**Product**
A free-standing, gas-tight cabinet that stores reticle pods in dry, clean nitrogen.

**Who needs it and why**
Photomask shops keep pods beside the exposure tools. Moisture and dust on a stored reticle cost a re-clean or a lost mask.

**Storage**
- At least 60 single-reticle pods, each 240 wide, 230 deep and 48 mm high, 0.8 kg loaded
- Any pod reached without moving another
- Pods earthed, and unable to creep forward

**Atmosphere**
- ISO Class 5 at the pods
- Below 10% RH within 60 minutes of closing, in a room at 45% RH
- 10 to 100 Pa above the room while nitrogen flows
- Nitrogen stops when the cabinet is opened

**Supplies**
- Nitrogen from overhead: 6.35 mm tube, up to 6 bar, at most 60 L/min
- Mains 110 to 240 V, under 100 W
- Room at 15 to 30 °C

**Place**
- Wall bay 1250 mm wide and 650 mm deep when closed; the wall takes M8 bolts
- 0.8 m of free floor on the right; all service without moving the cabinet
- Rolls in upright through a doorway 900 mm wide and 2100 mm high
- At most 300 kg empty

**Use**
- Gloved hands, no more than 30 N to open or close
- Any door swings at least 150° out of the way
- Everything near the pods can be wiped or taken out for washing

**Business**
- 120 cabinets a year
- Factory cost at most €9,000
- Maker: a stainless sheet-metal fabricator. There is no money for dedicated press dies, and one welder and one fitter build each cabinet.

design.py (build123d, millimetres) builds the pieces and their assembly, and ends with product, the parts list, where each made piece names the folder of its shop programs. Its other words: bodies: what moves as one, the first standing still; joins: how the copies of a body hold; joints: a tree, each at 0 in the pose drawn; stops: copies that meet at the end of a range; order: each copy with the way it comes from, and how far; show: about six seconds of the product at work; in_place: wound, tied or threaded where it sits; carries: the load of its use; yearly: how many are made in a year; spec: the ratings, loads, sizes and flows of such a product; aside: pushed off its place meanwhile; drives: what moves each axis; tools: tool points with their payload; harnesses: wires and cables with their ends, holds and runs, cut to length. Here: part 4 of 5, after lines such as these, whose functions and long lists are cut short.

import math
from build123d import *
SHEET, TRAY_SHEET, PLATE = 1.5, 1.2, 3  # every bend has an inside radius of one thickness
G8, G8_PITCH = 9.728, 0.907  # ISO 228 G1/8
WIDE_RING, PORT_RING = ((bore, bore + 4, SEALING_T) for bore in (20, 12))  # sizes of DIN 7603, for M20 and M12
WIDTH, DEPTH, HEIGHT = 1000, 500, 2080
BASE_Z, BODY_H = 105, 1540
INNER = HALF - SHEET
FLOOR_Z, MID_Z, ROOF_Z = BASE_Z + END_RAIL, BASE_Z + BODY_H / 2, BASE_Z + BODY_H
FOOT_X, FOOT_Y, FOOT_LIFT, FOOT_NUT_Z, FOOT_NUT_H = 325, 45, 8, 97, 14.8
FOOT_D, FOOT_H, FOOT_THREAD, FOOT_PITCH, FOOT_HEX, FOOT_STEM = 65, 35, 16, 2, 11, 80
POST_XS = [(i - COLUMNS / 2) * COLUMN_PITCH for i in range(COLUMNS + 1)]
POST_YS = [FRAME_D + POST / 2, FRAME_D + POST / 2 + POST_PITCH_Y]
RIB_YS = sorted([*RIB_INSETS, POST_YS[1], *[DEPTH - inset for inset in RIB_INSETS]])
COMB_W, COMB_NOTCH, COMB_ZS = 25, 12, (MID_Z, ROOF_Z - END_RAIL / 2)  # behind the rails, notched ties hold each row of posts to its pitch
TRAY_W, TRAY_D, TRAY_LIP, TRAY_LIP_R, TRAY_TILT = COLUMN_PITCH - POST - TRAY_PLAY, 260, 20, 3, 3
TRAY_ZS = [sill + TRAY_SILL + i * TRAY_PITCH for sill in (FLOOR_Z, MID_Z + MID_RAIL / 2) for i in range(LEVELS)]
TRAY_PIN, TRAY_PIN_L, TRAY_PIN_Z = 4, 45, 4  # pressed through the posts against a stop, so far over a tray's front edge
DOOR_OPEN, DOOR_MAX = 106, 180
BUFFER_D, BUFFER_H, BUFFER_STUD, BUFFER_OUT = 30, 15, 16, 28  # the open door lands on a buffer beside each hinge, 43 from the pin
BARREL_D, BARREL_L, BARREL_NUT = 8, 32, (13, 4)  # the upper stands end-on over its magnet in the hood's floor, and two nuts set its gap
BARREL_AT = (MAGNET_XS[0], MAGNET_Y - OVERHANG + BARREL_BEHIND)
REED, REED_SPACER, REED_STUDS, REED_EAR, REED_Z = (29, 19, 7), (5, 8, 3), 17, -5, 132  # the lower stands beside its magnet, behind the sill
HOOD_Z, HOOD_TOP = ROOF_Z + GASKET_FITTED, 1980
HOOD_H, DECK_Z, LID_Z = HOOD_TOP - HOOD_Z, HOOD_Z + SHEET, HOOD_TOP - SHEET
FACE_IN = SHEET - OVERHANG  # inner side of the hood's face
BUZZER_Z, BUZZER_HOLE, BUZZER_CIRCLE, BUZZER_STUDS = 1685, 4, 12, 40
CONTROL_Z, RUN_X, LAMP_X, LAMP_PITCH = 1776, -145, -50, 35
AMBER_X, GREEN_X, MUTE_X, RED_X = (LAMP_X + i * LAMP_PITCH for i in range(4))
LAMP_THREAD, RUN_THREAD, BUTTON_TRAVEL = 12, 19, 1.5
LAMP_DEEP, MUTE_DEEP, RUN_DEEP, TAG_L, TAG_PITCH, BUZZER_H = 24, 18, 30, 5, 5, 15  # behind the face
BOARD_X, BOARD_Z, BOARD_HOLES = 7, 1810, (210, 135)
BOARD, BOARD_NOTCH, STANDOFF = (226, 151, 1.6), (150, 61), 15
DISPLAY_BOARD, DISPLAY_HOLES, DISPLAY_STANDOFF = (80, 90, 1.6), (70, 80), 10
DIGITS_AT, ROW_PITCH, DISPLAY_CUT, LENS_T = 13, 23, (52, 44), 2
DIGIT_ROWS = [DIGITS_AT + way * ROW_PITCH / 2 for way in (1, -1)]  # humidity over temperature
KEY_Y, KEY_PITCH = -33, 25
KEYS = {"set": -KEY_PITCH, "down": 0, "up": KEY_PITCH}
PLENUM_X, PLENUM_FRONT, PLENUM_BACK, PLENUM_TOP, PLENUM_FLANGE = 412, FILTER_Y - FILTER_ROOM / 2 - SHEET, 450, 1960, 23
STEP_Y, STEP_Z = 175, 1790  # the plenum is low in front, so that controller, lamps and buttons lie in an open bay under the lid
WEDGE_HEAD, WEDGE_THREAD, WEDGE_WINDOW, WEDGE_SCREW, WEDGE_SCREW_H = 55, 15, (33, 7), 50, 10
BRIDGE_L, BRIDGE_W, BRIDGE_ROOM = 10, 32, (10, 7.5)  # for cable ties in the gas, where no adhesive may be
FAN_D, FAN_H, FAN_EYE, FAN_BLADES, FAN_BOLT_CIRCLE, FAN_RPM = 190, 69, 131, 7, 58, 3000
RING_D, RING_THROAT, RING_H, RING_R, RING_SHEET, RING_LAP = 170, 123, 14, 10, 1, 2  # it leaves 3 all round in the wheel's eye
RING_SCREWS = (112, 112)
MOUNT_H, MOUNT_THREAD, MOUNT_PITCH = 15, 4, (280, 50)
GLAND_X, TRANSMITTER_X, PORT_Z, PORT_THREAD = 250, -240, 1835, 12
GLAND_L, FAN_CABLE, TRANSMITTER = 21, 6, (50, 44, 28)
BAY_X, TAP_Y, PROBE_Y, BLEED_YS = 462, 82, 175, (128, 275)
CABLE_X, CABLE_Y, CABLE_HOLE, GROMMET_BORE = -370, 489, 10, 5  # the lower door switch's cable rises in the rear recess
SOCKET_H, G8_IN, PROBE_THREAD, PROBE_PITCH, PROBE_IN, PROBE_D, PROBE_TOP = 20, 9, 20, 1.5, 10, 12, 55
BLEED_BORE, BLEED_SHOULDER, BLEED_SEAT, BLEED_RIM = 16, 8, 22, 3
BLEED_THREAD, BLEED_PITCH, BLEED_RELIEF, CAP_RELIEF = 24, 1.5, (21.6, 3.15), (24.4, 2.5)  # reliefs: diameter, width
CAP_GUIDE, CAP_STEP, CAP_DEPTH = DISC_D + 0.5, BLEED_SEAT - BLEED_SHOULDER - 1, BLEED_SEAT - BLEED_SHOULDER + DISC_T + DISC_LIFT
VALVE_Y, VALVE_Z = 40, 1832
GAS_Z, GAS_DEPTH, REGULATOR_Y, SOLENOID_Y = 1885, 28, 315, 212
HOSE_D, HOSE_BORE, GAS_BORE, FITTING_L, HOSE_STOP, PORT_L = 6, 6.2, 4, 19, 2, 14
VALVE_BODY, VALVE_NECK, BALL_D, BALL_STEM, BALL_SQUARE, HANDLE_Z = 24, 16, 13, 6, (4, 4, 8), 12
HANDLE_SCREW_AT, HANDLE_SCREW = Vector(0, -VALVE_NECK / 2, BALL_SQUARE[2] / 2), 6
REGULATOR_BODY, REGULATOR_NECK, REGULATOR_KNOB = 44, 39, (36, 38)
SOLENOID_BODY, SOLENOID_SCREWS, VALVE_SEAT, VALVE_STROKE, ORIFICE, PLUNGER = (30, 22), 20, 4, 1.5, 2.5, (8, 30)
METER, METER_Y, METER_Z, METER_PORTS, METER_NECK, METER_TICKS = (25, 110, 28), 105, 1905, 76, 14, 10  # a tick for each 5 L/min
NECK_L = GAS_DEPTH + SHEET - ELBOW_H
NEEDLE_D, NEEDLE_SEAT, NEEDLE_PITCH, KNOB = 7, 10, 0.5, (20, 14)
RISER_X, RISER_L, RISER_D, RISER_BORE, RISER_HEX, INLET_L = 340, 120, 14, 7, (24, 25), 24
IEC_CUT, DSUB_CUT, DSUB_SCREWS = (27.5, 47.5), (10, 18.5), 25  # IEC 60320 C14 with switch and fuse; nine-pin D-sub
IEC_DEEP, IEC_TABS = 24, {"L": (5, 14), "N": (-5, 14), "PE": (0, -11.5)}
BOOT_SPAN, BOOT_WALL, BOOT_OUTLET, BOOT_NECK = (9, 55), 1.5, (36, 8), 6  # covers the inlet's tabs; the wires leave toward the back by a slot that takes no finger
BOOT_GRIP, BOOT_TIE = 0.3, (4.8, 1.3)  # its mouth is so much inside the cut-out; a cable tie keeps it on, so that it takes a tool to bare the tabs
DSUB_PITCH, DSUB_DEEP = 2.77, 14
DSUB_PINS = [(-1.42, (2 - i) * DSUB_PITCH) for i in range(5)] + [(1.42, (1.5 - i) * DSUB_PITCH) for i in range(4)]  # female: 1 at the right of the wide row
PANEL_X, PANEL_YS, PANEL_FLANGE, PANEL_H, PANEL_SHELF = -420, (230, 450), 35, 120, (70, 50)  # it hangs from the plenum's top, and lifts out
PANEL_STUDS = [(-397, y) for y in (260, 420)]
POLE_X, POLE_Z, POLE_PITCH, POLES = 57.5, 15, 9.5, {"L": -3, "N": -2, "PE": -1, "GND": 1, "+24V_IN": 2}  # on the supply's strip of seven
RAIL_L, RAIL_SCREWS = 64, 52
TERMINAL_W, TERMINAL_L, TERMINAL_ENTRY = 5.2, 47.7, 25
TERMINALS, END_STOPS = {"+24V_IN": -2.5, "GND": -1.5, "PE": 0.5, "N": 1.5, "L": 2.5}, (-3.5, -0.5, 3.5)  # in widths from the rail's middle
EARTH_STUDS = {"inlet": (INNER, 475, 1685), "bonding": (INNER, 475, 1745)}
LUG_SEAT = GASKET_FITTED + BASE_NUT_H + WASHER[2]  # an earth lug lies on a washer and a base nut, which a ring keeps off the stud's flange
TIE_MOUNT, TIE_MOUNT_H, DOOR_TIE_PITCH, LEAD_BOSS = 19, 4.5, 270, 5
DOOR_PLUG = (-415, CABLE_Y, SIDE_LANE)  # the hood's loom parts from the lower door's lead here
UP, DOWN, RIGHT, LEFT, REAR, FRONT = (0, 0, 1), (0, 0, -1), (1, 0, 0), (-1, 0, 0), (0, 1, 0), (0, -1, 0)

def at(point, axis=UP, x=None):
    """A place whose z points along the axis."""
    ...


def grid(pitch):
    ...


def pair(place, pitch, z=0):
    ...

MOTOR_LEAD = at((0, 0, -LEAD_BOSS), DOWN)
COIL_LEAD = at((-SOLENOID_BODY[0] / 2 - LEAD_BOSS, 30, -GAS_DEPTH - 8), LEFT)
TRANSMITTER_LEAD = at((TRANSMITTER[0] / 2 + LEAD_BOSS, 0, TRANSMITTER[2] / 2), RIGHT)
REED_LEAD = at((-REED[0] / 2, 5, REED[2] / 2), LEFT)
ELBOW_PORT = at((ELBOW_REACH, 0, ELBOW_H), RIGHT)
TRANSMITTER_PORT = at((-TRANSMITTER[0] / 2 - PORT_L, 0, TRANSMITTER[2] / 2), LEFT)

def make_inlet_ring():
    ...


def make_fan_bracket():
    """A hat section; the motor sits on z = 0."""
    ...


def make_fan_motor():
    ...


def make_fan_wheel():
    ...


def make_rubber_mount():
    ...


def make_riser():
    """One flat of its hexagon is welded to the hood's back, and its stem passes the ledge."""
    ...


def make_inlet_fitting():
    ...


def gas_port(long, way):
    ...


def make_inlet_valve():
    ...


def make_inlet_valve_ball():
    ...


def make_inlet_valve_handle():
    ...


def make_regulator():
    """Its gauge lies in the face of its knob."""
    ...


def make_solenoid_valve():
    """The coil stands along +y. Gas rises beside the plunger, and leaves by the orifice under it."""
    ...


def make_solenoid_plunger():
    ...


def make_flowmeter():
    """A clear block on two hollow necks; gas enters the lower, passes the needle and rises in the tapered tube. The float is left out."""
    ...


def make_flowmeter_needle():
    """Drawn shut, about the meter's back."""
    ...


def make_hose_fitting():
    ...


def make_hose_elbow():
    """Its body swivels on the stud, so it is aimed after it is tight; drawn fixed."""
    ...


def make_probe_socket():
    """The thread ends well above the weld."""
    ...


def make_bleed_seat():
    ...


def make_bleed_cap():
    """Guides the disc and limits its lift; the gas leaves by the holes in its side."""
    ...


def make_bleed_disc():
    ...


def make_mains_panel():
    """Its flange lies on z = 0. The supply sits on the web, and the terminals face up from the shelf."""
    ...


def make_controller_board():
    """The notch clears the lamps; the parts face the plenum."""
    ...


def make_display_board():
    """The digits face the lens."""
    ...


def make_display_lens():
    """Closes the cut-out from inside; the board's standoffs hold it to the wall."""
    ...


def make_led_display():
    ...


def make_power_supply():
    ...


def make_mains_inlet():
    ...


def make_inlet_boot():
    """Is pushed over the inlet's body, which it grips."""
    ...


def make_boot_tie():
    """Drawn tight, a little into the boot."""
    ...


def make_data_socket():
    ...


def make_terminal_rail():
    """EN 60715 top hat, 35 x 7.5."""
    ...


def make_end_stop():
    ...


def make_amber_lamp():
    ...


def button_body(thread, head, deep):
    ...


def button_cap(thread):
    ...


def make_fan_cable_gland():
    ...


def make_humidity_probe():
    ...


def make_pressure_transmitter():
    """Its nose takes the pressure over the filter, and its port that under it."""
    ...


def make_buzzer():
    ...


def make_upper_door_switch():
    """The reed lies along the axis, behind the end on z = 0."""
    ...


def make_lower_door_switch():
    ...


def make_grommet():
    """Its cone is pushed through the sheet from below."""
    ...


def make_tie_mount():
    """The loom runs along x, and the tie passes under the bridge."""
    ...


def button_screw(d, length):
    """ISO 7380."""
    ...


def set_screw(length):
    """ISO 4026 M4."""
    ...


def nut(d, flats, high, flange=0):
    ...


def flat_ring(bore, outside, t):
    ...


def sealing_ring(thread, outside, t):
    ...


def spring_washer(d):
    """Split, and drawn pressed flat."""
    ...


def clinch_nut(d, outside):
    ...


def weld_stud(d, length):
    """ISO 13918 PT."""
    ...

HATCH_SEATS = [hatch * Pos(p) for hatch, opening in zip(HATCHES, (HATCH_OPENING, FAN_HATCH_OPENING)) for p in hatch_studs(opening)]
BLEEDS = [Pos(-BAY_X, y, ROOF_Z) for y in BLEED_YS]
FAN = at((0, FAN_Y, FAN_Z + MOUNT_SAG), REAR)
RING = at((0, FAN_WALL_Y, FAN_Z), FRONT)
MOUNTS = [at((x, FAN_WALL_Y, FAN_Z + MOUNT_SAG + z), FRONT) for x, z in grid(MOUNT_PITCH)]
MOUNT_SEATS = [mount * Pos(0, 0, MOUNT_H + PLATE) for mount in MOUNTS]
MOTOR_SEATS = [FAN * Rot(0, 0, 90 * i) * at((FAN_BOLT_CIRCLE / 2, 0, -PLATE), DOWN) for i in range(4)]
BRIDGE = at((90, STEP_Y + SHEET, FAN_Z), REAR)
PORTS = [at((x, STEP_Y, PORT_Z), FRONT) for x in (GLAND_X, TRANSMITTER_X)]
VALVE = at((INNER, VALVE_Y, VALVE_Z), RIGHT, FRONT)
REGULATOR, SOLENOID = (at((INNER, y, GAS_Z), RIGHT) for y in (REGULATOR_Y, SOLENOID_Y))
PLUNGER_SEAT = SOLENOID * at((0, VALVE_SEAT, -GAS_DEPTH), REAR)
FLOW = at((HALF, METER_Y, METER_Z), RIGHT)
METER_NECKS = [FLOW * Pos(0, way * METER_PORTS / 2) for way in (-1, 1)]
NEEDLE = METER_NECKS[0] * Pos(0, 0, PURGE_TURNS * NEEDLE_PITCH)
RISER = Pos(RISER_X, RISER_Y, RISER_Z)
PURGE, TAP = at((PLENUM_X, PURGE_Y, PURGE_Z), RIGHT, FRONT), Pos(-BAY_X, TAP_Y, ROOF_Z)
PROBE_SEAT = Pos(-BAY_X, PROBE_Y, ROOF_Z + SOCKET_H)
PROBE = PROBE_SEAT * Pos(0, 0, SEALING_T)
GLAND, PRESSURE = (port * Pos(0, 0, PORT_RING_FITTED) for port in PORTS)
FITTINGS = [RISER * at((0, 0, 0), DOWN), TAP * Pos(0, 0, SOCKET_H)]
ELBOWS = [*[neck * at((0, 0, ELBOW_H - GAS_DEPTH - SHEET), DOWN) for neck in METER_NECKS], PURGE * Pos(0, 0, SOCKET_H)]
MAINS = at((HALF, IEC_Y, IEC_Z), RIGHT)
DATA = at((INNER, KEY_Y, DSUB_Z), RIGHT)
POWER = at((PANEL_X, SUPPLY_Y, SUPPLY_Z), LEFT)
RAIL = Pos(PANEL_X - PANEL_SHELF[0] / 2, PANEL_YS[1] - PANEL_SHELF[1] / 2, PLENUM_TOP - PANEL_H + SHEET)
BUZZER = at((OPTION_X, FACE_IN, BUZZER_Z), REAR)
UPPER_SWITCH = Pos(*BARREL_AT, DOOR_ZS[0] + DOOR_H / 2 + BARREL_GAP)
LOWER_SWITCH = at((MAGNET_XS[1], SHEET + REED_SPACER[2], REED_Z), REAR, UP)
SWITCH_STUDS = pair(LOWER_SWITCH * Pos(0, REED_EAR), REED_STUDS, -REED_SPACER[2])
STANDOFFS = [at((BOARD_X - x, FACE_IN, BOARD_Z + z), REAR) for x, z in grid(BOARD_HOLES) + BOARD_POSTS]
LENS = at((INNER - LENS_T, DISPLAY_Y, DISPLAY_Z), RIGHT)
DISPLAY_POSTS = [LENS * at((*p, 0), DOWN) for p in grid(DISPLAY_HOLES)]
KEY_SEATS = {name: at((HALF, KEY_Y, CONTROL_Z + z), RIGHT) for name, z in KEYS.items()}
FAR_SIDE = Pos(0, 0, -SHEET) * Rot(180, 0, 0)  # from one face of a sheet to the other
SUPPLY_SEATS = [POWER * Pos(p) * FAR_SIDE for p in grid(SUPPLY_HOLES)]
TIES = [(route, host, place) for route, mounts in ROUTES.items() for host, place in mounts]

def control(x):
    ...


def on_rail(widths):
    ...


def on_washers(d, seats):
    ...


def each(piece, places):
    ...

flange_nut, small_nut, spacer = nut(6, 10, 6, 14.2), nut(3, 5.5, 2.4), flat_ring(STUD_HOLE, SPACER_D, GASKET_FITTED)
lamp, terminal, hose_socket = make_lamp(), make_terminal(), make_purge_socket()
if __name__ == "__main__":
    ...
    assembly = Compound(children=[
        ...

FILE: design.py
        RING * make_inlet_ring(),  # Inlet ring-1
        *each(clinch_nut(4, 7.9), [RING * Pos(p) * FAR_SIDE for p in grid(RING_SCREWS)]),  # Inlet ring nut

        *each(button_screw(4, 6), [RING * Pos(*p, RING_SHEET) for p in grid(RING_SCREWS)]),  # Inlet ring screw
        *each(clinch_nut(4, 7.9), [mount * FAR_SIDE for mount in MOUNTS]),  # Mount nut
        *each(make_rubber_mount(), MOUNTS),  # Rubber mount
        *each(spring_washer(4), MOUNT_SEATS),  # Mount washer
        *each(button_screw(4, 8), on_washers(4, MOUNT_SEATS)),  # Mount screw
        FAN * make_fan_bracket(),  # Fan bracket-1
        FAN * make_fan_motor(),  # Fan motor-1
        FAN * make_fan_wheel(),  # Fan wheel-1
        *each(spring_washer(4), MOTOR_SEATS),  # Fan washer
        *each(button_screw(4, 10), on_washers(4, MOTOR_SEATS)),  # Fan screw
        *each(sealing_ring(*PORT_RING), PORTS),  # Port sealing ring
        GLAND * make_fan_cable_gland(),  # Fan cable gland-1
        PRESSURE * make_pressure_transmitter(),  # Pressure transmitter-1
        *each(nut(PORT_THREAD, 18, 5), [port * FAR_SIDE for port in PORTS]),  # Port nut

        PURGE * hose_socket,  # Purge socket-1
        TAP * hose_socket,  # Pressure tap-1
        Pos(-BAY_X, PROBE_Y, ROOF_Z) * make_probe_socket(),  # Probe socket-1
        PROBE_SEAT * sealing_ring(*WIDE_RING),  # Wide sealing ring-1
        PROBE * make_humidity_probe(),  # Humidity probe-1
        *each(make_bleed_seat(), BLEEDS),  # Bleed seat
        *each(make_bleed_disc(), [place * Pos(0, 0, BLEED_SEAT) for place in BLEEDS]),  # Bleed disc
        *each(make_bleed_cap(), [place * Pos(0, 0, BLEED_SHOULDER) for place in BLEEDS]),  # Bleed cap
        RISER * make_riser(),  # Riser-1
        RISER * Pos(0, 0, RISER_L) * make_inlet_fitting(),  # Inlet fitting-1
        *each(make_hose_fitting(), FITTINGS),  # Hose fitting
        VALVE * make_inlet_valve(),  # Inlet valve-1
        VALVE * make_inlet_valve_ball(),  # Inlet valve ball-1
        VALVE * Pos(0, 0, HANDLE_Z) * make_inlet_valve_handle(),  # Inlet valve handle-1
        VALVE * Pos(0, 0, HANDLE_Z) * at(HANDLE_SCREW_AT, FRONT) * set_screw(HANDLE_SCREW),  # Handle set screw-1
        VALVE * Pos(0, 0, SHEET) * nut(VALVE_NECK, 21, 4),  # Inlet valve nut-1
        REGULATOR * make_regulator(),  # Regulator-1
        REGULATOR * Pos(0, 0, SHEET) * nut(REGULATOR_NECK, 46, 6),  # Regulator nut-1
        SOLENOID * make_solenoid_valve(),  # Solenoid valve-1
        PLUNGER_SEAT * make_solenoid_plunger(),  # Solenoid plunger-1
        *each(button_screw(4, 8), pair(SOLENOID, SOLENOID_SCREWS, SHEET)),  # Solenoid screw
        FLOW * make_flowmeter(),  # Flowmeter-1
        NEEDLE * make_flowmeter_needle(),  # Flowmeter needle-1
        *each(nut(METER_NECK, 19, 4), [neck * FAR_SIDE for neck in METER_NECKS]),  # Flowmeter nut
        *each(make_hose_elbow(), ELBOWS),  # Hose elbow

        *each(weld_stud(6, 12), [Pos(*p, PLENUM_TOP) for p in PANEL_STUDS]),  # Panel stud
        Pos(PANEL_X, 0, PLENUM_TOP) * make_mains_panel(),  # Mains panel-1
        *each(flange_nut, [Pos(*p, PLENUM_TOP + SHEET) for p in PANEL_STUDS]),  # Panel nut
        MAINS * make_mains_inlet(),  # Mains inlet-1
        MAINS * make_inlet_boot(),  # Inlet boot-1
        MAINS * Pos(0, 0, -BOOT_SPAN[0] - BOOT_TIE[0]) * make_boot_tie(),  # Boot tie-1
        DATA * make_data_socket(),  # Data socket-1
        *each(button_screw(3, 6), pair(DATA * Rot(0, 0, 90), DSUB_SCREWS, SHEET)),  # Data socket screw
        POWER * make_power_supply(),  # Power supply-1
        *each(spring_washer(3), SUPPLY_SEATS),  # Supply washer
        *each(button_screw(3, 4), on_washers(3, SUPPLY_SEATS)),  # Supply screw
        RAIL * make_terminal_rail(),  # Terminal rail-1
        *each(clinch_nut(4, 7.9), pair(RAIL * FAR_SIDE, RAIL_SCREWS)),  # Rail nut
        *each(button_screw(4, 6), pair(RAIL, RAIL_SCREWS, 1)),  # Rail screw
        *each(terminal, [on_rail(TERMINALS[net]) for net in ("+24V_IN", "GND", "L")]),  # Terminal
        on_rail(TERMINALS["N"]) * terminal,  # Neutral terminal-1
        on_rail(TERMINALS["PE"]) * terminal,  # Earth terminal-1
        *each(make_end_stop(), [on_rail(widths) for widths in END_STOPS]),  # End stop
        at((BOARD_X, FACE_IN + STANDOFF, BOARD_Z), REAR, LEFT) * make_controller_board(),  # Controller board-1
        *each(nut(3, 5.5, STANDOFF), STANDOFFS),  # Standoff
        *each(button_screw(3, 6), [place * FAR_SIDE for place in STANDOFFS[:4]]),  # Face screw
        *each(button_screw(3, 6), [place * Pos(0, 0, STANDOFF + BOARD[2]) for place in STANDOFFS]),  # Board screw
        control(AMBER_X) * make_amber_lamp(),  # Amber lamp-1
        control(GREEN_X) * lamp,  # Green lamp-1
        control(RED_X) * lamp,  # Red lamp-1
        control(MUTE_X) * button_body(LAMP_THREAD, 16, MUTE_DEEP),  # Mute button-1
        control(MUTE_X) * button_cap(LAMP_THREAD),  # Mute button cap-1
        *each(nut(LAMP_THREAD, 15, 2.5), [control(x) * FAR_SIDE for x in (AMBER_X, GREEN_X, MUTE_X, RED_X)]),  # Lamp nut
        control(RUN_X) * button_body(RUN_THREAD, 22, RUN_DEEP),  # Run button-1
        control(RUN_X) * button_cap(RUN_THREAD),  # Run button cap-1
        control(RUN_X) * FAR_SIDE * nut(RUN_THREAD, 22, 3),  # Run button nut-1
        LENS * make_display_lens(),  # Display lens-1
        LENS * Pos(0, 0, -DISPLAY_STANDOFF - DISPLAY_BOARD[2]) * make_display_board(),  # Display board-1
        *each(make_led_display(), [LENS * Pos(0, row, -DISPLAY_STANDOFF) for row in DIGIT_ROWS]),  # LED display
        *each(nut(3, 5.5, DISPLAY_STANDOFF), DISPLAY_POSTS),  # Display standoff
        *each(button_screw(3, 8), [place * Pos(0, 0, -LENS_T) * FAR_SIDE for place in DISPLAY_POSTS]),  # Lens screw
        *each(button_screw(3, 6), [place * Pos(0, 0, DISPLAY_STANDOFF + DISPLAY_BOARD[2]) for place in DISPLAY_POSTS]),  # Display screw
        *each(button_body(LAMP_THREAD, 16, MUTE_DEEP), KEY_SEATS.values()),  # Setting button
        *each(button_cap(LAMP_THREAD), KEY_SEATS.values()),  # Setting button cap
        *each(nut(LAMP_THREAD, 15, 2.5), [place * FAR_SIDE for place in KEY_SEATS.values()]),  # Setting button nut
        BUZZER * make_buzzer(),  # Buzzer-1
        *each(weld_stud(3, 8), pair(BUZZER, BUZZER_STUDS)),  # Buzzer stud
        *each(small_nut, pair(BUZZER, BUZZER_STUDS, 2.5)),  # Buzzer nut
        UPPER_SWITCH * make_upper_door_switch(),  # Upper door switch-1
        *each(nut(BARREL_D, *BARREL_NUT), [Pos(*BARREL_AT, DECK_Z), Pos(*BARREL_AT, DECK_Z) * FAR_SIDE]),  # Upper switch nut
        LOWER_SWITCH * make_lower_door_switch(),  # Lower door switch-1
        *each(weld_stud(3, 10), SWITCH_STUDS),  # Switch stud
        *each(flat_ring(*REED_SPACER), SWITCH_STUDS),  # Switch spacer
        *each(small_nut, pair(LOWER_SWITCH * Pos(0, REED_EAR), REED_STUDS, 3)),  # Switch nut
        Pos(CABLE_X, CABLE_Y, HOOD_Z) * make_grommet(),  # Grommet-1
        *each(make_tie_mount(), [place for _, _, place in TIES]),  # Tie mount
    ])


# ================================================================ product
STEEL, POLISHED = "stainless steel 304", "polished stainless steel"
HARD_STEEL = "stainless steel 420"  # clinch nuts are bought hardened, to bite into 304
EPDM = {"material": "rubber EPDM", "finish": "black rubber"}
SPONGE = {"material": "foam", "finish": "black rubber"}  # closed-cell EPDM sponge
LEVELS_OF_DOORS = list(enumerate(("upper", "lower"), 1))
KEY_ROW = list(enumerate(KEYS, 1))
FOOT_TURNS = [360 * way / FOOT_PITCH for way in (FOOT_NUT_Z - BASE_Z, FOOT_LIFT)]  # from the lock nut on the base to the pad on the floor; 5 more lift the wheels
LOCK_NUT_TURNS = [360 * (z - FOOT_NUT_Z) / FOOT_PITCH for z in (FOOT_LIFT + FOOT_H + FOOT_HEX + FOOT_NUT_H, BASE_Z)]  # from the stem's hexagon to the base


def made(*names, material=STEEL, finish=POLISHED, **more):
    return {name: {"folder": name.lower().replace(" ", "_"), "material": material, "finish": finish, **more} for name in names}


def standard(size, *names, material=STEEL):
    return {name: {"bought": size, "material": material, "finish": "stainless steel"} for name in names}


def bought(what, grams, *threads, material=STEEL, finish="stainless steel"):
    return {"bought": what, "grams": grams, "material": material, "finish": finish, "threads": list(threads)}


def moulded(what, grams, *threads, colour="black"):
    return bought(what, grams, *threads, material="PA6", finish=f"{colour} plastic")


def male(d, pitch, z0, z1, x=0, y=0):
    return {"male": True, "d": d, "pitch": pitch, "from": [x, y, z0], "to": [x, y, z1]}


def female(*sizes):
    return {**male(*sizes), "male": False}


def copies(name, count, batch=1):
    """The names of the first, second, ... batch of so many copies."""
    return [f"{name}-{(batch - 1) * count + i}" for i in range(1, count + 1)]


def joined(how, names, *others):
    return [[name, other, how] for name in names for other in others]


def put(names, way=None, travel=40):
    step = {"put": [names] if isinstance(names, str) else names}
    return {**step, "from": list(way), "travel": travel} if way else step


def lead(names, *moves):
    return {"put": names, "path": [list(move) for move in moves]}


def into_hood(names, last_move, clear=REAR):
    """Lowered into the hood's middle, and then moved under what overhangs its place."""
    return lead(names, last_move, Vector(clear) * 60, (0, 0, HOOD_H))


def group(name, *steps):
    return {"group": name, "steps": list(steps)}


def tilted(way):
    """A move in the frame of a tray."""
    return tuple(Vector(way).rotate(Axis.X, -TRAY_TILT))


def swung(way):
    """A direction of the shut door, as the door stands."""
    return tuple(Vector(way).rotate(Axis.Z, DOOR_OPEN))


def joint(name, kind, place, axis, span=None, on="cabinet", **more):
    return {"name": name, "type": kind, "on": on, "moves": name, "at": list(place.position), "axis": list(axis), **({"range": span} if span else {}), **more}


def door_copies(i):
    counts = {"Door pan": 1, "Long door rim": 2, "Short door rim": 2, "Long door seal": 2, "Short door seal": 2, "Window bead": 1, "Pane": 1, "Door magnet": 1, "Door plug": 1,
              "Hinge leaf": 2, "Hinge bush": 4, "Leaf nut plate": 2, "Leaf screw": 4, "Latch body": 1, "Latch screw": 2, "Latch nut": 2, "Lever pin": 1, "Stop pin": 1,
              "Lock case": 1, "Lock set screw": 1}
    return [copy for name, count in counts.items() for copy in copies(name, count, i)]


def hinge_steps(i):
    upper, lower = copies("Hinge bush", 2, i)
    return [put(f"Hinge base-{i}", FRONT), put(copies("Hinge screw", 2, i), FRONT, 70),
            group(f"leaf {i}", put(f"Hinge leaf-{i}"), put(upper, UP), put(lower, DOWN))]


def door_steps(i):
    inward, to_hinge, to_latch = swung(REAR), swung(RIGHT), swung(LEFT)
    return [group(f"lever {i}", put(f"Latch lever-{i}"), put(f"Lever bush-{2 * i - 1}", to_latch), put(f"Lever bush-{2 * i}", to_hinge),
                  put(f"Latch roller-{i}", inward), put(f"Roller pin-{i}", to_latch)),
            group(f"latch {i}", put(f"Latch body-{i}"), put([f"Lock case-{i}", f"Lock bolt-{i}"], inward, 60), put(f"Lock set screw-{i}", to_hinge),
                  put(f"@lever {i}", swung(FRONT), 60), put(f"Lever pin-{i}", to_latch), put(f"Stop pin-{i}", to_latch)),
            group(f"door {i}", put(f"Door pan-{i}"), put(copies("Latch nut", 2, i), to_hinge), put(copies("Leaf nut plate", 2, i), to_latch),
                  put(copies("Long door rim", 2, i), inward, 60), put(copies("Short door rim", 2, i), inward, 60),
                  put(f"Door magnet-{i}", (UP, DOWN)[i - 1]), put(f"Door plug-{i}", (DOWN, UP)[i - 1]), put(f"Window bead-{i}", inward, 60), put(f"Pane-{i}", inward, 60),
                  put(copies("Long door seal", 2, i), inward), put(copies("Short door seal", 2, i), inward), put(f"@latch {i}", to_latch), put(copies("Latch screw", 2, i), to_latch),
                  put(f"@leaf {2 * i - 1}", to_hinge), put(f"@leaf {2 * i}", to_hinge), put(copies("Leaf screw", 4, i), to_hinge, 50)),
            put(f"@door {i}", FRONT, 60), put(copies("Hinge pin", 4, i)[::2], UP), put(copies("Hinge pin", 4, i)[1::2], DOWN), put(copies("Pin set screw", 4, i), RIGHT, 12)]


def base_steps(i, side):
    return [group(f"base {i}", put(f"{side} base channel-1"), put(copies("Castor weld nut", 8, i) + [f"Foot weld nut-{i}"], UP, 60), put(copies("Channel rib", len(RIB_YS), i), UP, 60)),
            put(f"@base {i}", DOWN)]


def post_steps(i):
    return [group(f"post {i}", put(f"Post-{i}"), put(copies("Tray pin", len(TRAY_ZS), i), RIGHT, TRAY_PIN_L)), put(f"@post {i}", REAR, DEPTH)]


def row_steps(row):
    count = len(POST_XS)
    return [*[step for i in range(count) for step in post_steps((row - 1) * count + i + 1)], put(copies("Post comb", len(COMB_ZS), row), REAR, DEPTH)]


def hatch_steps(i, name, way, *moves):
    return [lead([f"{name} gasket-1"], *moves), put(copies("Hatch spacer", HATCH_NUTS, i), way, 20), lead([f"{name}-1"], *moves), put(copies("Hatch nut", HATCH_NUTS, i), way, 20)]


def mounts_on(*hosts):
    return [(f"Tie mount-{i}", place) for i, (_, host, place) in enumerate(TIES, 1) if host in hosts]


def mount_steps(*hosts):
    return [put(name, place.z_axis.direction, 20) for name, place in mounts_on(*hosts)]


CASTOR = "swivel castor, top plate 84 x 66, 75 x 32 grey conductive rubber, 100 kg"
FOOT = "levelling foot M16 x 80, rubber base 65, 300 kg"
ULPA = "ULPA panel filter U15, glass fibre, 762 x 305 x 69, gasket upstream, 265 m3/h at 130 Pa"
IMPELLER = "EC fan motor with backward-curved impeller 190, 24 V 55 W, 3000 rpm"
PURGE_VALVE = "solenoid valve 2/2, orifice 2.5, 6 mm push-in ports, oil-free, 7 bar, 24 V 4 W, closed at rest, FKM seal"
FLOWMETER = "panel flowmeter with needle valve, nitrogen 5 to 50 L/min, G1/8 ports at the back, 6 bar"
BALL_VALVE = "stainless panel ball valve, 6 mm push-in ports, neck M16 x 1, oil-free, T handle, 10 bar"
LOCK = "cylinder lock 16 with sliding bolt, 7 throw"
RUN = "panel push button 19 mm, momentary, flush, black, 24 V 2 A"
SMALL_BUTTON = "panel push button 12 mm, momentary, flush, black, 24 V 2 A"
SIDES = ["Left side panel-1", "Right side panel-1"]
ANCHORS = copies("Anchor bracket", 8)
PLENUM_ENDS = ["Left plenum end-1", "Right plenum end-1"]
HATCH_FRAMES, HATCH_NUTS = ["Hatch frame-1", "Fan hatch frame-1"], len(HATCH_SEATS) // 2
FILTER_RAILS, WEDGES, SKIDS = (copies(f"Filter {name}", 2) for name in ("rail", "wedge", "skid"))
CHANNELS = ["Left base channel-1", "Right base channel-1"]
BEARERS = copies("Floor bearer", len(POST_YS))
POSTS = copies("Post", len(POST_XS) * len(POST_YS))
TERMINAL_OF = {"+24V_IN": "Terminal-1", "GND": "Terminal-2", "PE": "Earth terminal-1", "N": "Neutral terminal-1", "L": "Terminal-3"}
EARTH_STUD_OF = {name: f"Earth stud-{i}" for i, name in enumerate(EARTH_STUDS, 2)}
RAIL_ROW = [*TERMINAL_OF.values(), *copies("End stop", len(END_STOPS))]


# ---------------------------------------------------------------- wiring
# Mains 110 to 240 V, 0.8 A: switched inlet with a 5 x 20 fuse, T 2 A > mains cable > rail terminals > power supply.
# Earth: inlet > a stud of its own on the hood; bonding stud > mains cable > rail and power supply; the body by the toothed nuts on the roof studs.
# 24 V, 2.7 A: power supply > rail terminals > J1 of the controller board, fused at 4 A, which feeds or reads all the rest.
# 5 V, 0.1 A: the controller's converter > J10 > display cable > display board, which scans the three setting buttons.
# Fan: 24 V and a 10 V PWM set point > J2 > fan cable; it runs on while a door is open.
# Purge valve, the only way for the gas: relay K1 and a low-side driver > J3 > valve lead.
# Interlock: both door switches lie in series with the coil of K1, by J5, the sensor loom and the lower door lead.
# Sensors: humidity and temperature J5 (sensor loom), pressure across the filter J7 (pressure lead).
# Signals: lamps and mute button J4 (lamp loom), run button J8, buzzer J5, RS-232 J6 (data cable).
VOLTS, LOGIC_VOLTS = 24, 5
AMPS = {"mains": 0.8, "board": 2.7, "display": 0.1, "fan": 2.3, "valve": 0.17, "lamp": 0.015, "buzzer": 0.02, "sensor": 0.02, "relay": 0.015, "signal": 0.002}
MAINS_COLOURS, SUPPLY_COLOURS = {"L": "brown", "N": "blue", "PE": "green-yellow"}, {"+24V_IN": "red", "GND": "black"}
LAMPS = [("Amber", AMBER_X, 1, "orange"), ("Green", GREEN_X, 3, "violet"), ("Red", RED_X, 7, "grey")]  # with their first pin and their wire's colour


def end(on, by, place, **more):
    """The wires leave along the place's z, and stand in a row along its x."""
    return {"on": on, "by": by, "at": list(place.position), "out": list(place.z_axis.direction), "row": list(place.x_axis.direction), **more}


def socket(ref, board="Controller board-1", **more):
    return {"board": board, "ref": ref, **more}


def rail_end(net, way):
    return end(TERMINAL_OF[net], "ferrule", on_rail(TERMINALS[net]) * at((0, way[1] * TERMINAL_L / 2, TERMINAL_ENTRY), way))


def inlet_end(net):
    return end("Mains inlet-1", "spade 4.8", MAINS * at((*IEC_TABS[net], -IEC_DEEP - 1), DOWN, REAR))


def boot_outlet(height):
    return list((MAINS * Pos(IEC_CUT[0] / 2 + BOOT_NECK / 2, height, 2 * BOOT_WALL + BOOT_OUTLET[1] / 2 - BOOT_SPAN[1])).position)


def earth_end(stud, way):
    return end(EARTH_STUD_OF[stud], "ring M6", at(Vector(EARTH_STUDS[stud]) - (LUG_SEAT, 0, 0), way, LEFT))


def jacket_end(hold, way):
    """The mains cable is stripped just beyond a tie."""
    return {"by": "strip", "at": list(Vector(hold["at"]) + Vector(way) * 20), "along": list(way)}


def tag_end(name, seat, deep):
    return end(name, "solder", seat * at((0, 0, -deep - TAG_L), DOWN), pitch=TAG_PITCH)


def door_plug_end(way, mate):
    return {"by": "JST SM 2", "at": list(DOOR_PLUG), "out": list(way), "row": list(UP), "mates": mate}


def tie(name, place, high, d):
    return {"tie": name, "at": list((place * Pos(0, 0, high + d / 2)).position), "along": list(place.x_axis.direction)}


def ties(route, *bundles):
    """The route's holds t1, t2, ..., for bundles so thick."""
    mounts = [(i, place) for i, (name, _, place) in enumerate(TIES, 1) if name == route]
    return {f"t{k}": tie(f"Tie mount-{i}", place, TIE_MOUNT_H, d) for k, ((i, place), d) in enumerate(zip(mounts, bundles), 1)}


def cable(kind, start, finish, *cores, **more):
    return {"kind": kind, "from": start, "to": finish, "cores": [[net, str(a), str(b), colour, AMPS[load]] for net, a, b, colour, load in cores], **more}


def sensor_cores(pin, signal):
    return ("+24V_AUX", pin, 1, "brown", "sensor"), ("GND", pin + 1, 3, "blue", "sensor"), (signal, pin + 2, 2, "white", "signal")


def link(name, net, start, way, finish, after):
    """One wire of the mains or the supply."""
    colour, load = (MAINS_COLOURS[net], "mains") if net in MAINS_COLOURS else (SUPPLY_COLOURS[net], "board")
    return {"name": name, "after": after, "ends": {"a": start, "b": finish}, "runs": [["a", *way, "b"]], "wires": [[net, "a.1", "b.1", f"0.75 mm2 {colour}", AMPS[load]]]}


def port_end(name, mouth):
    return end(name, "fitting", mouth * Pos(0, 0, -PORT_L))


def fitting_end(i):
    return end(f"Hose fitting-{i}", "fitting", FITTINGS[i - 1] * Pos(0, 0, HOSE_STOP))


def elbow_end(i):
    return port_end(f"Hose elbow-{i}", ELBOWS[i - 1] * ELBOW_PORT)


def hose(name, after, start, finish, *way, **more):
    """Both ends are pushed home."""
    return {"name": name, "after": after, "ends": {"a": start, "b": finish}, "runs": [["a", *way, "b"]], "cables": [{"kind": "PU hose 6x4", "d": HOSE_D, "from": "a", "to": "b"}], **more}


def passage(bar, start, finish, valve, open_at, shut_at):
    """The way through a valve, between the ends of two hoses."""
    inlet, outlet = (list(Vector(port["at"]) + Vector(port["out"]) * PORT_L / 2) for port in (start, finish))
    return {"of": "nitrogen", "bar": bar, "in": inlet, "out": outlet, "open": {valve: open_at}, "shut": {valve: shut_at}}


MAINS_TIES = ties("mains", *[5.7] * 5)
GAS_UNITS = [("Inlet valve-1", VALVE, VALVE_BODY), ("Regulator-1", REGULATOR, REGULATOR_BODY), ("Solenoid valve-1", SOLENOID, SOLENOID_BODY[0])]
GAS_INS, GAS_OUTS = ([port_end(name, place * gas_port(long, way)) for name, place, long in GAS_UNITS] for way in (RIGHT, LEFT))
HARNESSES = [
    link("Inlet earth", "PE", inlet_end("PE"), [95, boot_outlet(-12)], earth_end("inlet", FRONT), "Mains inlet-1"),
    {"name": "Mains cable", "after": "Mains inlet-1",
     "ends": {"near": jacket_end(MAINS_TIES["t1"], DOWN), "far": jacket_end(MAINS_TIES["t5"], LEFT), "L": inlet_end("L"), "N": inlet_end("N"), "PE": earth_end("bonding", UP),
              **{f"rail {net}": {**rail_end(net, REAR), "after": "Panel nut-2"} for net in MAINS_COLOURS}},
     "holds": MAINS_TIES,
     "runs": [["near", 20, "t1", 100, "t2", 241, "t3", 241, "t4", 241, "t5", 20, "far"], ["L", 100, boot_outlet(14), "near"], ["N", 110, boot_outlet(10), "near"], ["PE", 125, "near"],
              *[["far", length, f"rail {net}"] for net, length in zip(MAINS_COLOURS, (85, 90, 115))]],
     "wires": [[net, a, b, f"0.75 mm2 {colour}", AMPS["mains"]]
               for i, (net, colour) in enumerate(MAINS_COLOURS.items(), 1) for a, b in ((f"{net}.1", f"near.{i}"), (f"far.{i}", f"rail {net}.1"))],
     "cables": [cable("3x0.75 cable", "near", "far", *[(net, i, i, colour, "mains") for i, (net, colour) in enumerate(MAINS_COLOURS.items(), 1)])]},
    *[link(f"Supply {name}", net, rail_end(net, FRONT), [length], end("Power supply-1", "fork", POWER * at((POLE_X, POLES[net] * POLE_PITCH, POLE_Z), RIGHT, UP)), "End stop-3")
      for name, net, length in (("live", "L", 85), ("neutral", "N", 75), ("earth", "PE", 70), ("minus", "GND", 55), ("plus", "+24V_IN", 55))],
    {"name": "Power loom", "after": "Panel nut-2",
     "ends": {"power": socket("J1"), "plus": rail_end("+24V_IN", REAR), "minus": rail_end("GND", REAR)},
     "holds": ties("supply", *[4.2] * 6),
     "runs": [{"via": ["t1", 161, "t2", 161, "t3", 145, "t4", 105.5, "t5", 100.5, "t6", 170, "power"], "cover": "twisted"}, ["plus", 140, "t1"], ["minus", 140, "t1"]],
     "wires": [["+24V_IN", "plus.1", "power.1", "0.75 mm2 red", AMPS["board"]], ["GND", "minus.1", "power.2", "0.75 mm2 black", AMPS["board"]]]},
    {"name": "Data cable", "after": "Data socket screw-2",
     "ends": {"serial": socket("J6"),
              "data": end("Data socket-1", "solder", DATA * at((0, 0, -DSUB_DEEP), DOWN), pins={str(pin): list((DATA * Pos(*DSUB_PINS[pin - 1], -DSUB_DEEP)).position) for pin in (2, 3, 5)})},
     "holds": ties("data", 4.2, 4.2),
     "runs": [["serial", 170, "t1", 160.5, "t2", 120, "data"]],
     "cables": [cable("3x0.14 screened cable", "serial", "data", ("RS232_TX", 1, 2, "white", "signal"), ("RS232_RX", 2, 3, "green", "signal"), ("GND", 3, 5, "brown", "signal"))]},
    {"name": "Sensor loom", "after": "Humidity probe-1",
     "ends": {"board": socket("J5", fitted_in_place=True), "probe": end("Humidity probe-1", "M12 4", PROBE * Pos(0, 0, PROBE_TOP)), "upper": end("Upper door switch-1", "lead", UPPER_SWITCH * Pos(0, 0, BARREL_L)),
              "lower": door_plug_end(LEFT, "Lower door lead.plug"), "buzzer": end("Buzzer-1", "lead", BUZZER * Pos(0, 0, BUZZER_H))},
     "holds": ties("sensor", 8.3, 8.3, 8, 8, *[3.5] * 3),
     "runs": [{"via": ["board", 220, [-170, -34, 1770], "t1", 100.5, "t2", 95.5, "t3"], "cover": "ties"},
              ["t3", 230, [-470, -15, 1665], "t4", 161, "t5", 161, "t6", 150, "t7", 29, "lower"],
              ["t2", 170, [-410, -15, 1700], "upper"], ["t3", 90, "buzzer"], ["t4", 160, "probe"]],
     "wires": [["+24V_AUX", "board.9", "buzzer.1", "AWG24 red", AMPS["buzzer"]], ["BUZZER", "board.10", "buzzer.2", "AWG24 black", AMPS["buzzer"]]],
     "cables": [cable("4x0.14 screened cable", "board", "probe", *sensor_cores(1, "HUMIDITY"), ("TEMPERATURE", 4, 4, "black", "signal")),
                cable("2x0.14 cable", "board", "upper", ("+24V_AUX", 5, 1, "brown", "relay"), ("UPPER_SHUT", 6, 2, "white", "relay")),
                cable("2x0.14 cable", "board", "lower", ("UPPER_SHUT", 7, 1, "brown", "relay"), ("BOTH_SHUT", 8, 2, "white", "relay"))]},
    {"name": "Lower door lead", "after": "Humidity probe-1",
     "ends": {"switch": end("Lower door switch-1", "lead", LOWER_SWITCH * REED_LEAD), "plug": {**door_plug_end(RIGHT, "Sensor loom.lower"), "fitted_in_place": True}},
     "holds": ties("door", *[3.5] * 13),
     "runs": [["switch", 80, "t1", 95, "t2", 95, "t3", 95, "t4", 138, "t5", 140, [-225, 485, 146], "t6", 92, "t7",
               *[step for k in range(8, 13) for step in (DOOR_TIE_PITCH + 0.5, f"t{k}")], 141, [CABLE_X, CABLE_Y, HOOD_Z], "t13", 80, "plug"]],
     "cables": [cable("2x0.14 cable", "switch", "plug", ("UPPER_SHUT", 1, 1, "brown", "relay"), ("BOTH_SHUT", 2, 2, "white", "relay"))]},
    {"name": "Valve lead", "after": "Hose elbow-3",
     "ends": {"board": socket("J3", fitted_in_place=True), "valve": end("Solenoid valve-1", "lead", SOLENOID * COIL_LEAD)},
     "holds": ties("valve", 4.2, 4.2),
     "runs": [["board", 250, "t1", 200, "t2", 100, "valve"]],
     "cables": [cable("2x0.25 cable", "board", "valve", ("+24V_VALVE", 1, 1, "brown", "valve"), ("VALVE", 2, 2, "white", "valve"))]},
    {"name": "Lamp loom", "after": "Board screw-4",
     "ends": {"board": socket("J4"), "mute": tag_end("Mute button-1", control(MUTE_X), MUTE_DEEP), **{name: tag_end(f"{name} lamp-1", control(x), LAMP_DEEP) for name, x, _, _ in LAMPS}},
     "runs": [["board", length, name] for name, length in (("Amber", 85), ("Green", 55), ("mute", 55), ("Red", 78))],
     "wires": [*[["+24V_AUX", f"board.{pin}", f"{name}.1", "AWG24 red", AMPS["lamp"]] for name, _, pin, _ in LAMPS],
               *[[name.upper(), f"board.{pin + 1}", f"{name}.2", f"AWG24 {colour}", AMPS["lamp"]] for name, _, pin, colour in LAMPS],
               ["MUTE", "board.5", "mute.1", "AWG24 white", AMPS["signal"]], ["GND", "board.6", "mute.2", "AWG24 black", AMPS["signal"]]]},
    {"name": "Run button lead", "after": "Board screw-4",
     "ends": {"board": socket("J8"), "run": tag_end("Run button-1", control(RUN_X), RUN_DEEP)},
     "runs": [{"via": ["board", 75, "run"], "cover": "twisted"}],
     "wires": [["RUN", "board.1", "run.1", "AWG24 white", AMPS["signal"]], ["GND", "board.2", "run.2", "AWG24 black", AMPS["signal"]]]},
    {"name": "Display cable", "after": "Display screw-4",
     "ends": {"board": socket("J10"), "display": socket("J1", "Display board-1")},
     "holds": ties("display", *[4.5] * 3),
     "runs": [["board", 190, "t1", 100.5, "t2", 105.5, "t3", 140, "display"]],
     "cables": [cable("4x0.14 screened cable", "board", "display", ("SDA", 1, 1, "white", "signal"), ("+5V", 2, 2, "red", "display"), ("GND", 3, 3, "black", "display"), ("SCL", 4, 4, "yellow", "signal"))]},

    {"name": "Setting button loom", "after": "Display screw-4",
     "ends": {"board": socket("J2", "Display board-1"), **{name: tag_end(f"Setting button-{i}", KEY_SEATS[name], MUTE_DEEP) for i, name in KEY_ROW}},
     "holds": {"fork": {"at": [455, KEY_Y, 1830], "along": list(DOWN)}},
     "runs": [{"via": ["board", 100, "fork"], "cover": "ties"}, *[["fork", length, name] for name, length in zip(KEYS, (95, 70, 45))]],
     "wires": [[net, f"board.{2 * i - 2 + tag}", f"{name}.{tag}", f"AWG24 {colour}", AMPS["signal"]]
               for i, name in KEY_ROW for tag, net, colour in ((1, name.upper(), "white"), (2, "KEYS", "black"))]},
    {"name": "Fan cable", "after": "Port nut-2",
     "ends": {"motor": end("Fan motor-1", "lead", FAN * MOTOR_LEAD), "board": socket("J2", after="@plenum", fitted_in_place=True)},
     "holds": {"bridge": tie("Tie bridge-1", BRIDGE, BRIDGE_ROOM[1] + SHEET, FAN_CABLE), **ties("fan", FAN_CABLE),
               "gland": {"by": "Fan cable gland-1", "at": [GLAND_X, STEP_Y - GLAND_L / 2, PORT_Z], "along": list(FRONT)}},
     "runs": [["motor", 130, "bridge", 190, "gland", 110, "t1", 205, "board"]],
     "cables": [cable("4x0.5 cable", "motor", "board", ("+24V", 1, 1, "red", "fan"), ("GND", 2, 2, "blue", "fan"), ("FAN_SPEED", 3, 3, "yellow", "signal"), ("TACHO", 4, 4, "white", "signal"),
                      d=FAN_CABLE)]},
    {"name": "Pressure lead", "after": "Port nut-2",
     "ends": {"sensor": end("Pressure transmitter-1", "lead", PRESSURE * TRANSMITTER_LEAD), "board": socket("J7", after="@plenum")},
     "holds": ties("pressure", 3.5),
     "runs": [["sensor", 130, "t1", 220, "board"]],
     "cables": [cable("3x0.14 cable", "board", "sensor", *sensor_cores(1, "PRESSURE"))]},
    hose("Inlet hose", "Inlet valve-1", fitting_end(1), GAS_INS[0], 180, [395, 480, 1840], "t1", 235.5, "t2", 305, [425, 10, VALVE_Z], [447, -22, VALVE_Z], [INNER - GAS_DEPTH, 2, VALVE_Z],
         holds={name: {**hold, "after": "@plenum"} for name, hold in ties("gas in", HOSE_D, HOSE_D).items()}),
    hose("Regulator hose", "Regulator-1", GAS_OUTS[0], GAS_INS[1], 170, "t1", 255, [475, 385, 1858], holds=ties("gas on", HOSE_D)),
    hose("Solenoid hose", "Solenoid valve-1", GAS_OUTS[1], GAS_INS[2], 66),
    hose("Meter hose", "Hose elbow-2", GAS_OUTS[2], elbow_end(1), 90),
    hose("Purge hose", "Hose elbow-3", elbow_end(2), elbow_end(3), 302),
    hose("Pressure hose", "Hose elbow-3", port_end("Pressure transmitter-1", PRESSURE * TRANSMITTER_PORT), fitting_end(2), 355, [-430, 105, 1815]),
]

product = {
    "name": "Reticle pod nitrogen storage cabinet",
    "yearly": 120,
    "pieces": {
        **made("Floor", "Left side panel", "Right side panel", "End rail", "Middle rail", "Roof", "Duct wall", "Back panel", "Left base channel", "Right base channel",
               "Anchor bracket", "Buffer bracket", "Return grille", "Post", "Tray", "Door pan", "Long door rim", "Short door rim", "Hinge leaf"),
        **made("Channel rib", "Floor bearer", "Post comb", "Hinge pad", "Jamb rib", "Keeper pad", "Hinge pin", "Leaf nut plate", finish="stainless steel"),
        **made("Hinge base", "Keeper", "Latch body", "Latch lever"),  # in CF8, the cast form of 304
        **made("Hood floor", "Hood wrap", "Hood back", "Lid ledge", "Lid", "Service cover"),
        **made("Filter seat", "Filter rail", "Plenum wrap", "Left plenum end", "Right plenum end", "Hatch frame", "Hatch", "Fan hatch frame", "Fan hatch", "Tie bridge",
               "Fan wall", "Inlet ring", "Fan bracket", "Mains panel", "Purge socket", "Probe socket", finish="stainless steel"),
        **made("Filter wedge", material="acetal (POM)", finish="white plastic",
               threads=[{"male": False, "d": 6, "pitch": 1, "from": [0, 0, WEDGE_SCREW_H], "to": [-WEDGE_THREAD, 0, WEDGE_SCREW_H]}]),
        **made("Filter skid", material="acetal (POM)", finish="white plastic"),
        **made("Pressure tap", finish="stainless steel", folder="purge_socket"),
        **made("Hatch gasket", "Fan hatch gasket", "Roof gasket", "Plenum gasket", **SPONGE),
        **made("Long door seal", "Short door seal", **EPDM),
        **made("Latch roller", material="phosphor bronze", finish="bronze"),
        **made("Bleed seat", finish="stainless steel", threads=[male(BLEED_THREAD, BLEED_PITCH, BLEED_SHOULDER + BLEED_RELIEF[1], BLEED_SEAT - BLEED_RIM)]),
        **made("Bleed cap", material="acetal (POM)", finish="black plastic", threads=[female(BLEED_THREAD, BLEED_PITCH, 0, CAP_STEP - CAP_RELIEF[1])]),
        **made("Bleed disc", material="PTFE", finish="white plastic"),
        **made("Riser", material="stainless steel 316", finish="stainless steel", threads=[female(G8, G8_PITCH, 0, G8_IN), female(G8, G8_PITCH, RISER_L, RISER_L - G8_IN)]),
        **made("Controller board", "Display board", material="FR4", finish="green plastic"),
        **made("Display lens", material="acrylic", finish="clear"),
        **standard("ISO4017 M8x16", "Castor bolt"),
        **standard(f"ISO4017 M6x{WEDGE_SCREW}", "Wedge screw"),
        **standard("ISO4032 M6", "Earth base nut"),
        **standard("ISO7089 M6", "Earth base washer"),
        "Wedge washer": {"bought": "NYLON M6", "material": "PA6", "finish": "white plastic"},  # seals the screw's hole
        **standard("ISO4032 M16", "Foot lock nut"),
        **standard("ISO7040 M8", "Buffer nut"),
        **standard("ISO4032 M3", "Buzzer nut", "Switch nut"),
        **standard("ISO4762 M5x20", "Hinge screw"),  # the screws of hinges, latches and keepers are set with thread lock
        **standard("ISO4762 M5x12", "Leaf screw"),
        **standard("ISO4762 M5x25", "Latch screw"),
        **standard("ISO7380 M4x12", "Keeper screw"),
        **standard("ISO7380 M4x10", "Fan screw"),
        **standard("ISO7380 M4x8", "Lid screw", "Cover screw", "Mount screw", "Solenoid screw"),
        **standard("ISO7380 M4x6", "Rail screw", "Inlet ring screw"),
        **standard("ISO7380 M3x6", "Data socket screw", "Face screw", "Board screw", "Display screw"),
        **standard("ISO7380 M3x8", "Lens screw"),
        **standard("ISO7380 M3x4", "Supply screw"),
        **standard("ISO4026 M4x4", "Lock set screw"),
        **standard("ISO4026 M4x6", "Handle set screw"),
        **standard("ISO4026 M4x8", "Pin set screw"),
        **standard("ISO2338 5x24", "Lever pin"),
        **standard("ISO2338 4x24", "Stop pin"),
        **standard("ISO2338 4x16", "Roller pin"),
        **standard("CLINCH M4", "Lid nut", "Cover nut", "Grille nut", "Mount nut", "Inlet ring nut", "Rail nut", material=HARD_STEEL),
        **standard("CLINCH M5", "Latch nut", material=HARD_STEEL),
        "Tray pin": bought(f"grooved pin {TRAY_PIN} x {TRAY_PIN_L}, ISO 8740, stainless A2", 4.4),
        "Door buffer": bought("rubber buffer 30 x 15, stud M8 x 16, stainless and EPDM", 28, male(8, 1.25, 0, -BUFFER_STUD), **EPDM),  # its plate and stud are steel
        **dict.fromkeys(("Hatch nut", "Earth nut", "Hood nut", "Plenum nut", "Panel nut"), bought("serrated flange nut M6, DIN 6923, stainless A2", 3.8, female(6, 1, 0, 6))),
        **dict.fromkeys(("Hatch stud", "Panel stud"), bought("weld stud M6 x 12, ISO 13918 PT, stainless A2", 2.4, male(6, 1, 2, 12))),
        "Earth stud": bought("weld stud M6 x 20, ISO 13918 PT, stainless A2", 3.8, male(6, 1, 2, 20)),
        "Buzzer stud": bought("weld stud M3 x 8, ISO 13918 PT, stainless A2", 0.4, male(3, 0.5, 2, 8)),
        "Switch stud": bought("weld stud M3 x 10, ISO 13918 PT, stainless A2", 0.5, male(3, 0.5, 2, 10)),
        "Switch spacer": moulded("spacer washer 5 x 8 x 3, nylon", 0.1, colour="white"),
        **dict.fromkeys(("Hatch spacer", "Roof spacer", "Plenum spacer", "Earth spacer"), bought("spacer washer 8 x 12 x 3, stainless A2", 1.5)),
        "Roof stud": bought("weld stud M6 x 16, ISO 13918 PT, stainless A2", 3, male(6, 1, 2, 16)),
        "Grille screw": bought("knurled thumb screw M4 x 8, with collar, head 16 x 9.5, stainless A2", 8, male(4, 0.7, 0, -8)),
        "Castor weld nut": bought("weld nut M8, DIN 929, stainless A2", 6, female(8, 1.25, 0, 6.5)),
        "Foot weld nut": bought("weld nut M16, DIN 929, stainless A2", 30, female(FOOT_THREAD, FOOT_PITCH, 0, 13)),
        "Castor plate": bought(CASTOR, 210),
        "Castor fork": bought(CASTOR, 260),
        "Castor hub": moulded(CASTOR, 60, colour="light grey"),
        "Castor tyre": bought(CASTOR, 80, material="rubber", finish="#5a5a5a rubber"),
        "Foot pad": bought(FOOT, 110, material="rubber", finish="black rubber"),
        "Foot stem": bought(FOOT, 160, male(FOOT_THREAD, FOOT_PITCH, FOOT_H + FOOT_HEX, FOOT_H + FOOT_HEX + FOOT_STEM)),
        "Earth chain": bought("earthing drag chain 3 x 16 with tag, stainless", 25),
        "Earth washer": bought("toothed lock washer M6, DIN 6797 A, stainless A2", 0.3),
        "Castor washer": bought("spring lock washer M8, DIN 7980, 8.1 x 12.7 x 2, stainless A2", 1.2),
        **dict.fromkeys(("Mount washer", "Fan washer"), bought("spring lock washer M4, DIN 7980, 4.1 x 7 x 1.2, stainless A2", 0.2)),
        "Supply washer": bought("spring lock washer M3, DIN 127 B, 3.1 x 6.2 x 0.8, stainless A2", 0.1),
        "Hinge bush": bought("flanged plain bush 8 x 10 x 10, flange 15, bronze", 3.2, material="phosphor bronze", finish="bronze"),
        "Lever bush": bought("plain bush 5 x 7 x 5, bronze lined with PTFE", 0.7, material="phosphor bronze", finish="bronze"),
        "Window bead": bought("glazing profile 15 x 11 for 1.5 sheet and 5 glass, white peroxide-cured EPDM, cut to length", 230, material="rubber EPDM", finish="white plastic"),  # drawn with its lips squeezed
        "Pane": bought("toughened glass pane 476 x 401 x 5", 2350, material="glass", finish="clear"),
        "Lock case": bought(LOCK, 50, material="brass", finish="chrome"),
        "Lock bolt": bought(LOCK, 6),
        "Filter frame": bought(ULPA, 1900, material="aluminium", finish="aluminium"),
        "Filter pack": bought(ULPA, 900, material="glass fibre", finish="white plastic"),
        "Filter gasket": bought(ULPA, 30, **SPONGE),
        "Fan motor": bought(IMPELLER, 420, *[female(4, 0.7, 0, 6.5, x * FAN_BOLT_CIRCLE / 2, y * FAN_BOLT_CIRCLE / 2) for x, y, _ in (RIGHT, REAR, LEFT, FRONT)], material="aluminium", finish="aluminium"),
        "Fan wheel": moulded(IMPELLER, 560),
        "Rubber mount": bought("rubber buffer mount 15 x 15 M4, stud 10 mm and tapped hole", 7.6, male(4, 0.7, 0, -10), female(4, 0.7, MOUNT_H, MOUNT_H - MOUNT_THREAD),
                               **EPDM),  # its plates and threads are steel
        "Fan cable gland": moulded("gas-tight cable gland M12 x 1.5, tightened on a 6 mm cable", 4, male(PORT_THREAD, 1.5, 0, -8), colour="light grey"),
        "Port nut": moulded("lock nut M12 x 1.5, nylon", 1, female(PORT_THREAD, 1.5, 0, 5), colour="light grey"),
        "Pressure transmitter": moulded("differential pressure sensor 0 to 500 Pa, 24 V, output 0-5 V, M12 nose and 6 mm push-in port", 55, male(PORT_THREAD, 1.5, 0, -10), colour="grey"),
        "Humidity probe": bought("humidity and temperature sensor, screw-in M20, probe 12 x 100, 24 V, two outputs 0-5 V", 110, male(PROBE_THREAD, PROBE_PITCH, 0, -PROBE_IN)),
        "Hose fitting": bought("push-in pneumatic fitting G1/8, 6 mm tube, straight, 10 bar", 14, male(G8, G8_PITCH, 0, -6), material="brass", finish="nickel"),
        "Hose elbow": bought("push-in elbow G1/8, 6 mm tube, swivelling, 10 bar", 13, male(G8, G8_PITCH, 0, -6), material="brass", finish="nickel"),
        "Flowmeter": bought(FLOWMETER, 110, *[thread for y in (-METER_PORTS / 2, METER_PORTS / 2) for thread in
                                              (male(METER_NECK, 1, 0, -NECK_L, 0, y), female(G8, G8_PITCH, -NECK_L, G8_IN - NECK_L, 0, y))],
                            female(NEEDLE_D, NEEDLE_PITCH, METER[2], 2 * NEEDLE_SEAT - 2, 0, -METER_PORTS / 2), material="acrylic", finish="clear"),
        "Flowmeter needle": moulded(FLOWMETER, 12, male(NEEDLE_D, NEEDLE_PITCH, 2 * NEEDLE_SEAT, METER[2] + 2)),  # the meter's necks and needle are stainless
        "Flowmeter nut": bought("panel nut M14 x 1", 5, female(METER_NECK, 1, 0, 4)),
        "Solenoid valve": moulded(PURGE_VALVE, 150, *[female(4, 0.7, 0, -8, way * SOLENOID_SCREWS / 2) for way in (-1, 1)]),
        "Solenoid plunger": bought(PURGE_VALVE, 11),
        "Wide sealing ring": bought("flat sealing ring DIN 7603 20 x 24 x 1.5, aluminium", 0.5, material="aluminium", finish="aluminium"),
        "Port sealing ring": bought("flat sealing ring 12 x 16 x 1.5, EPDM", 0.2, **EPDM),
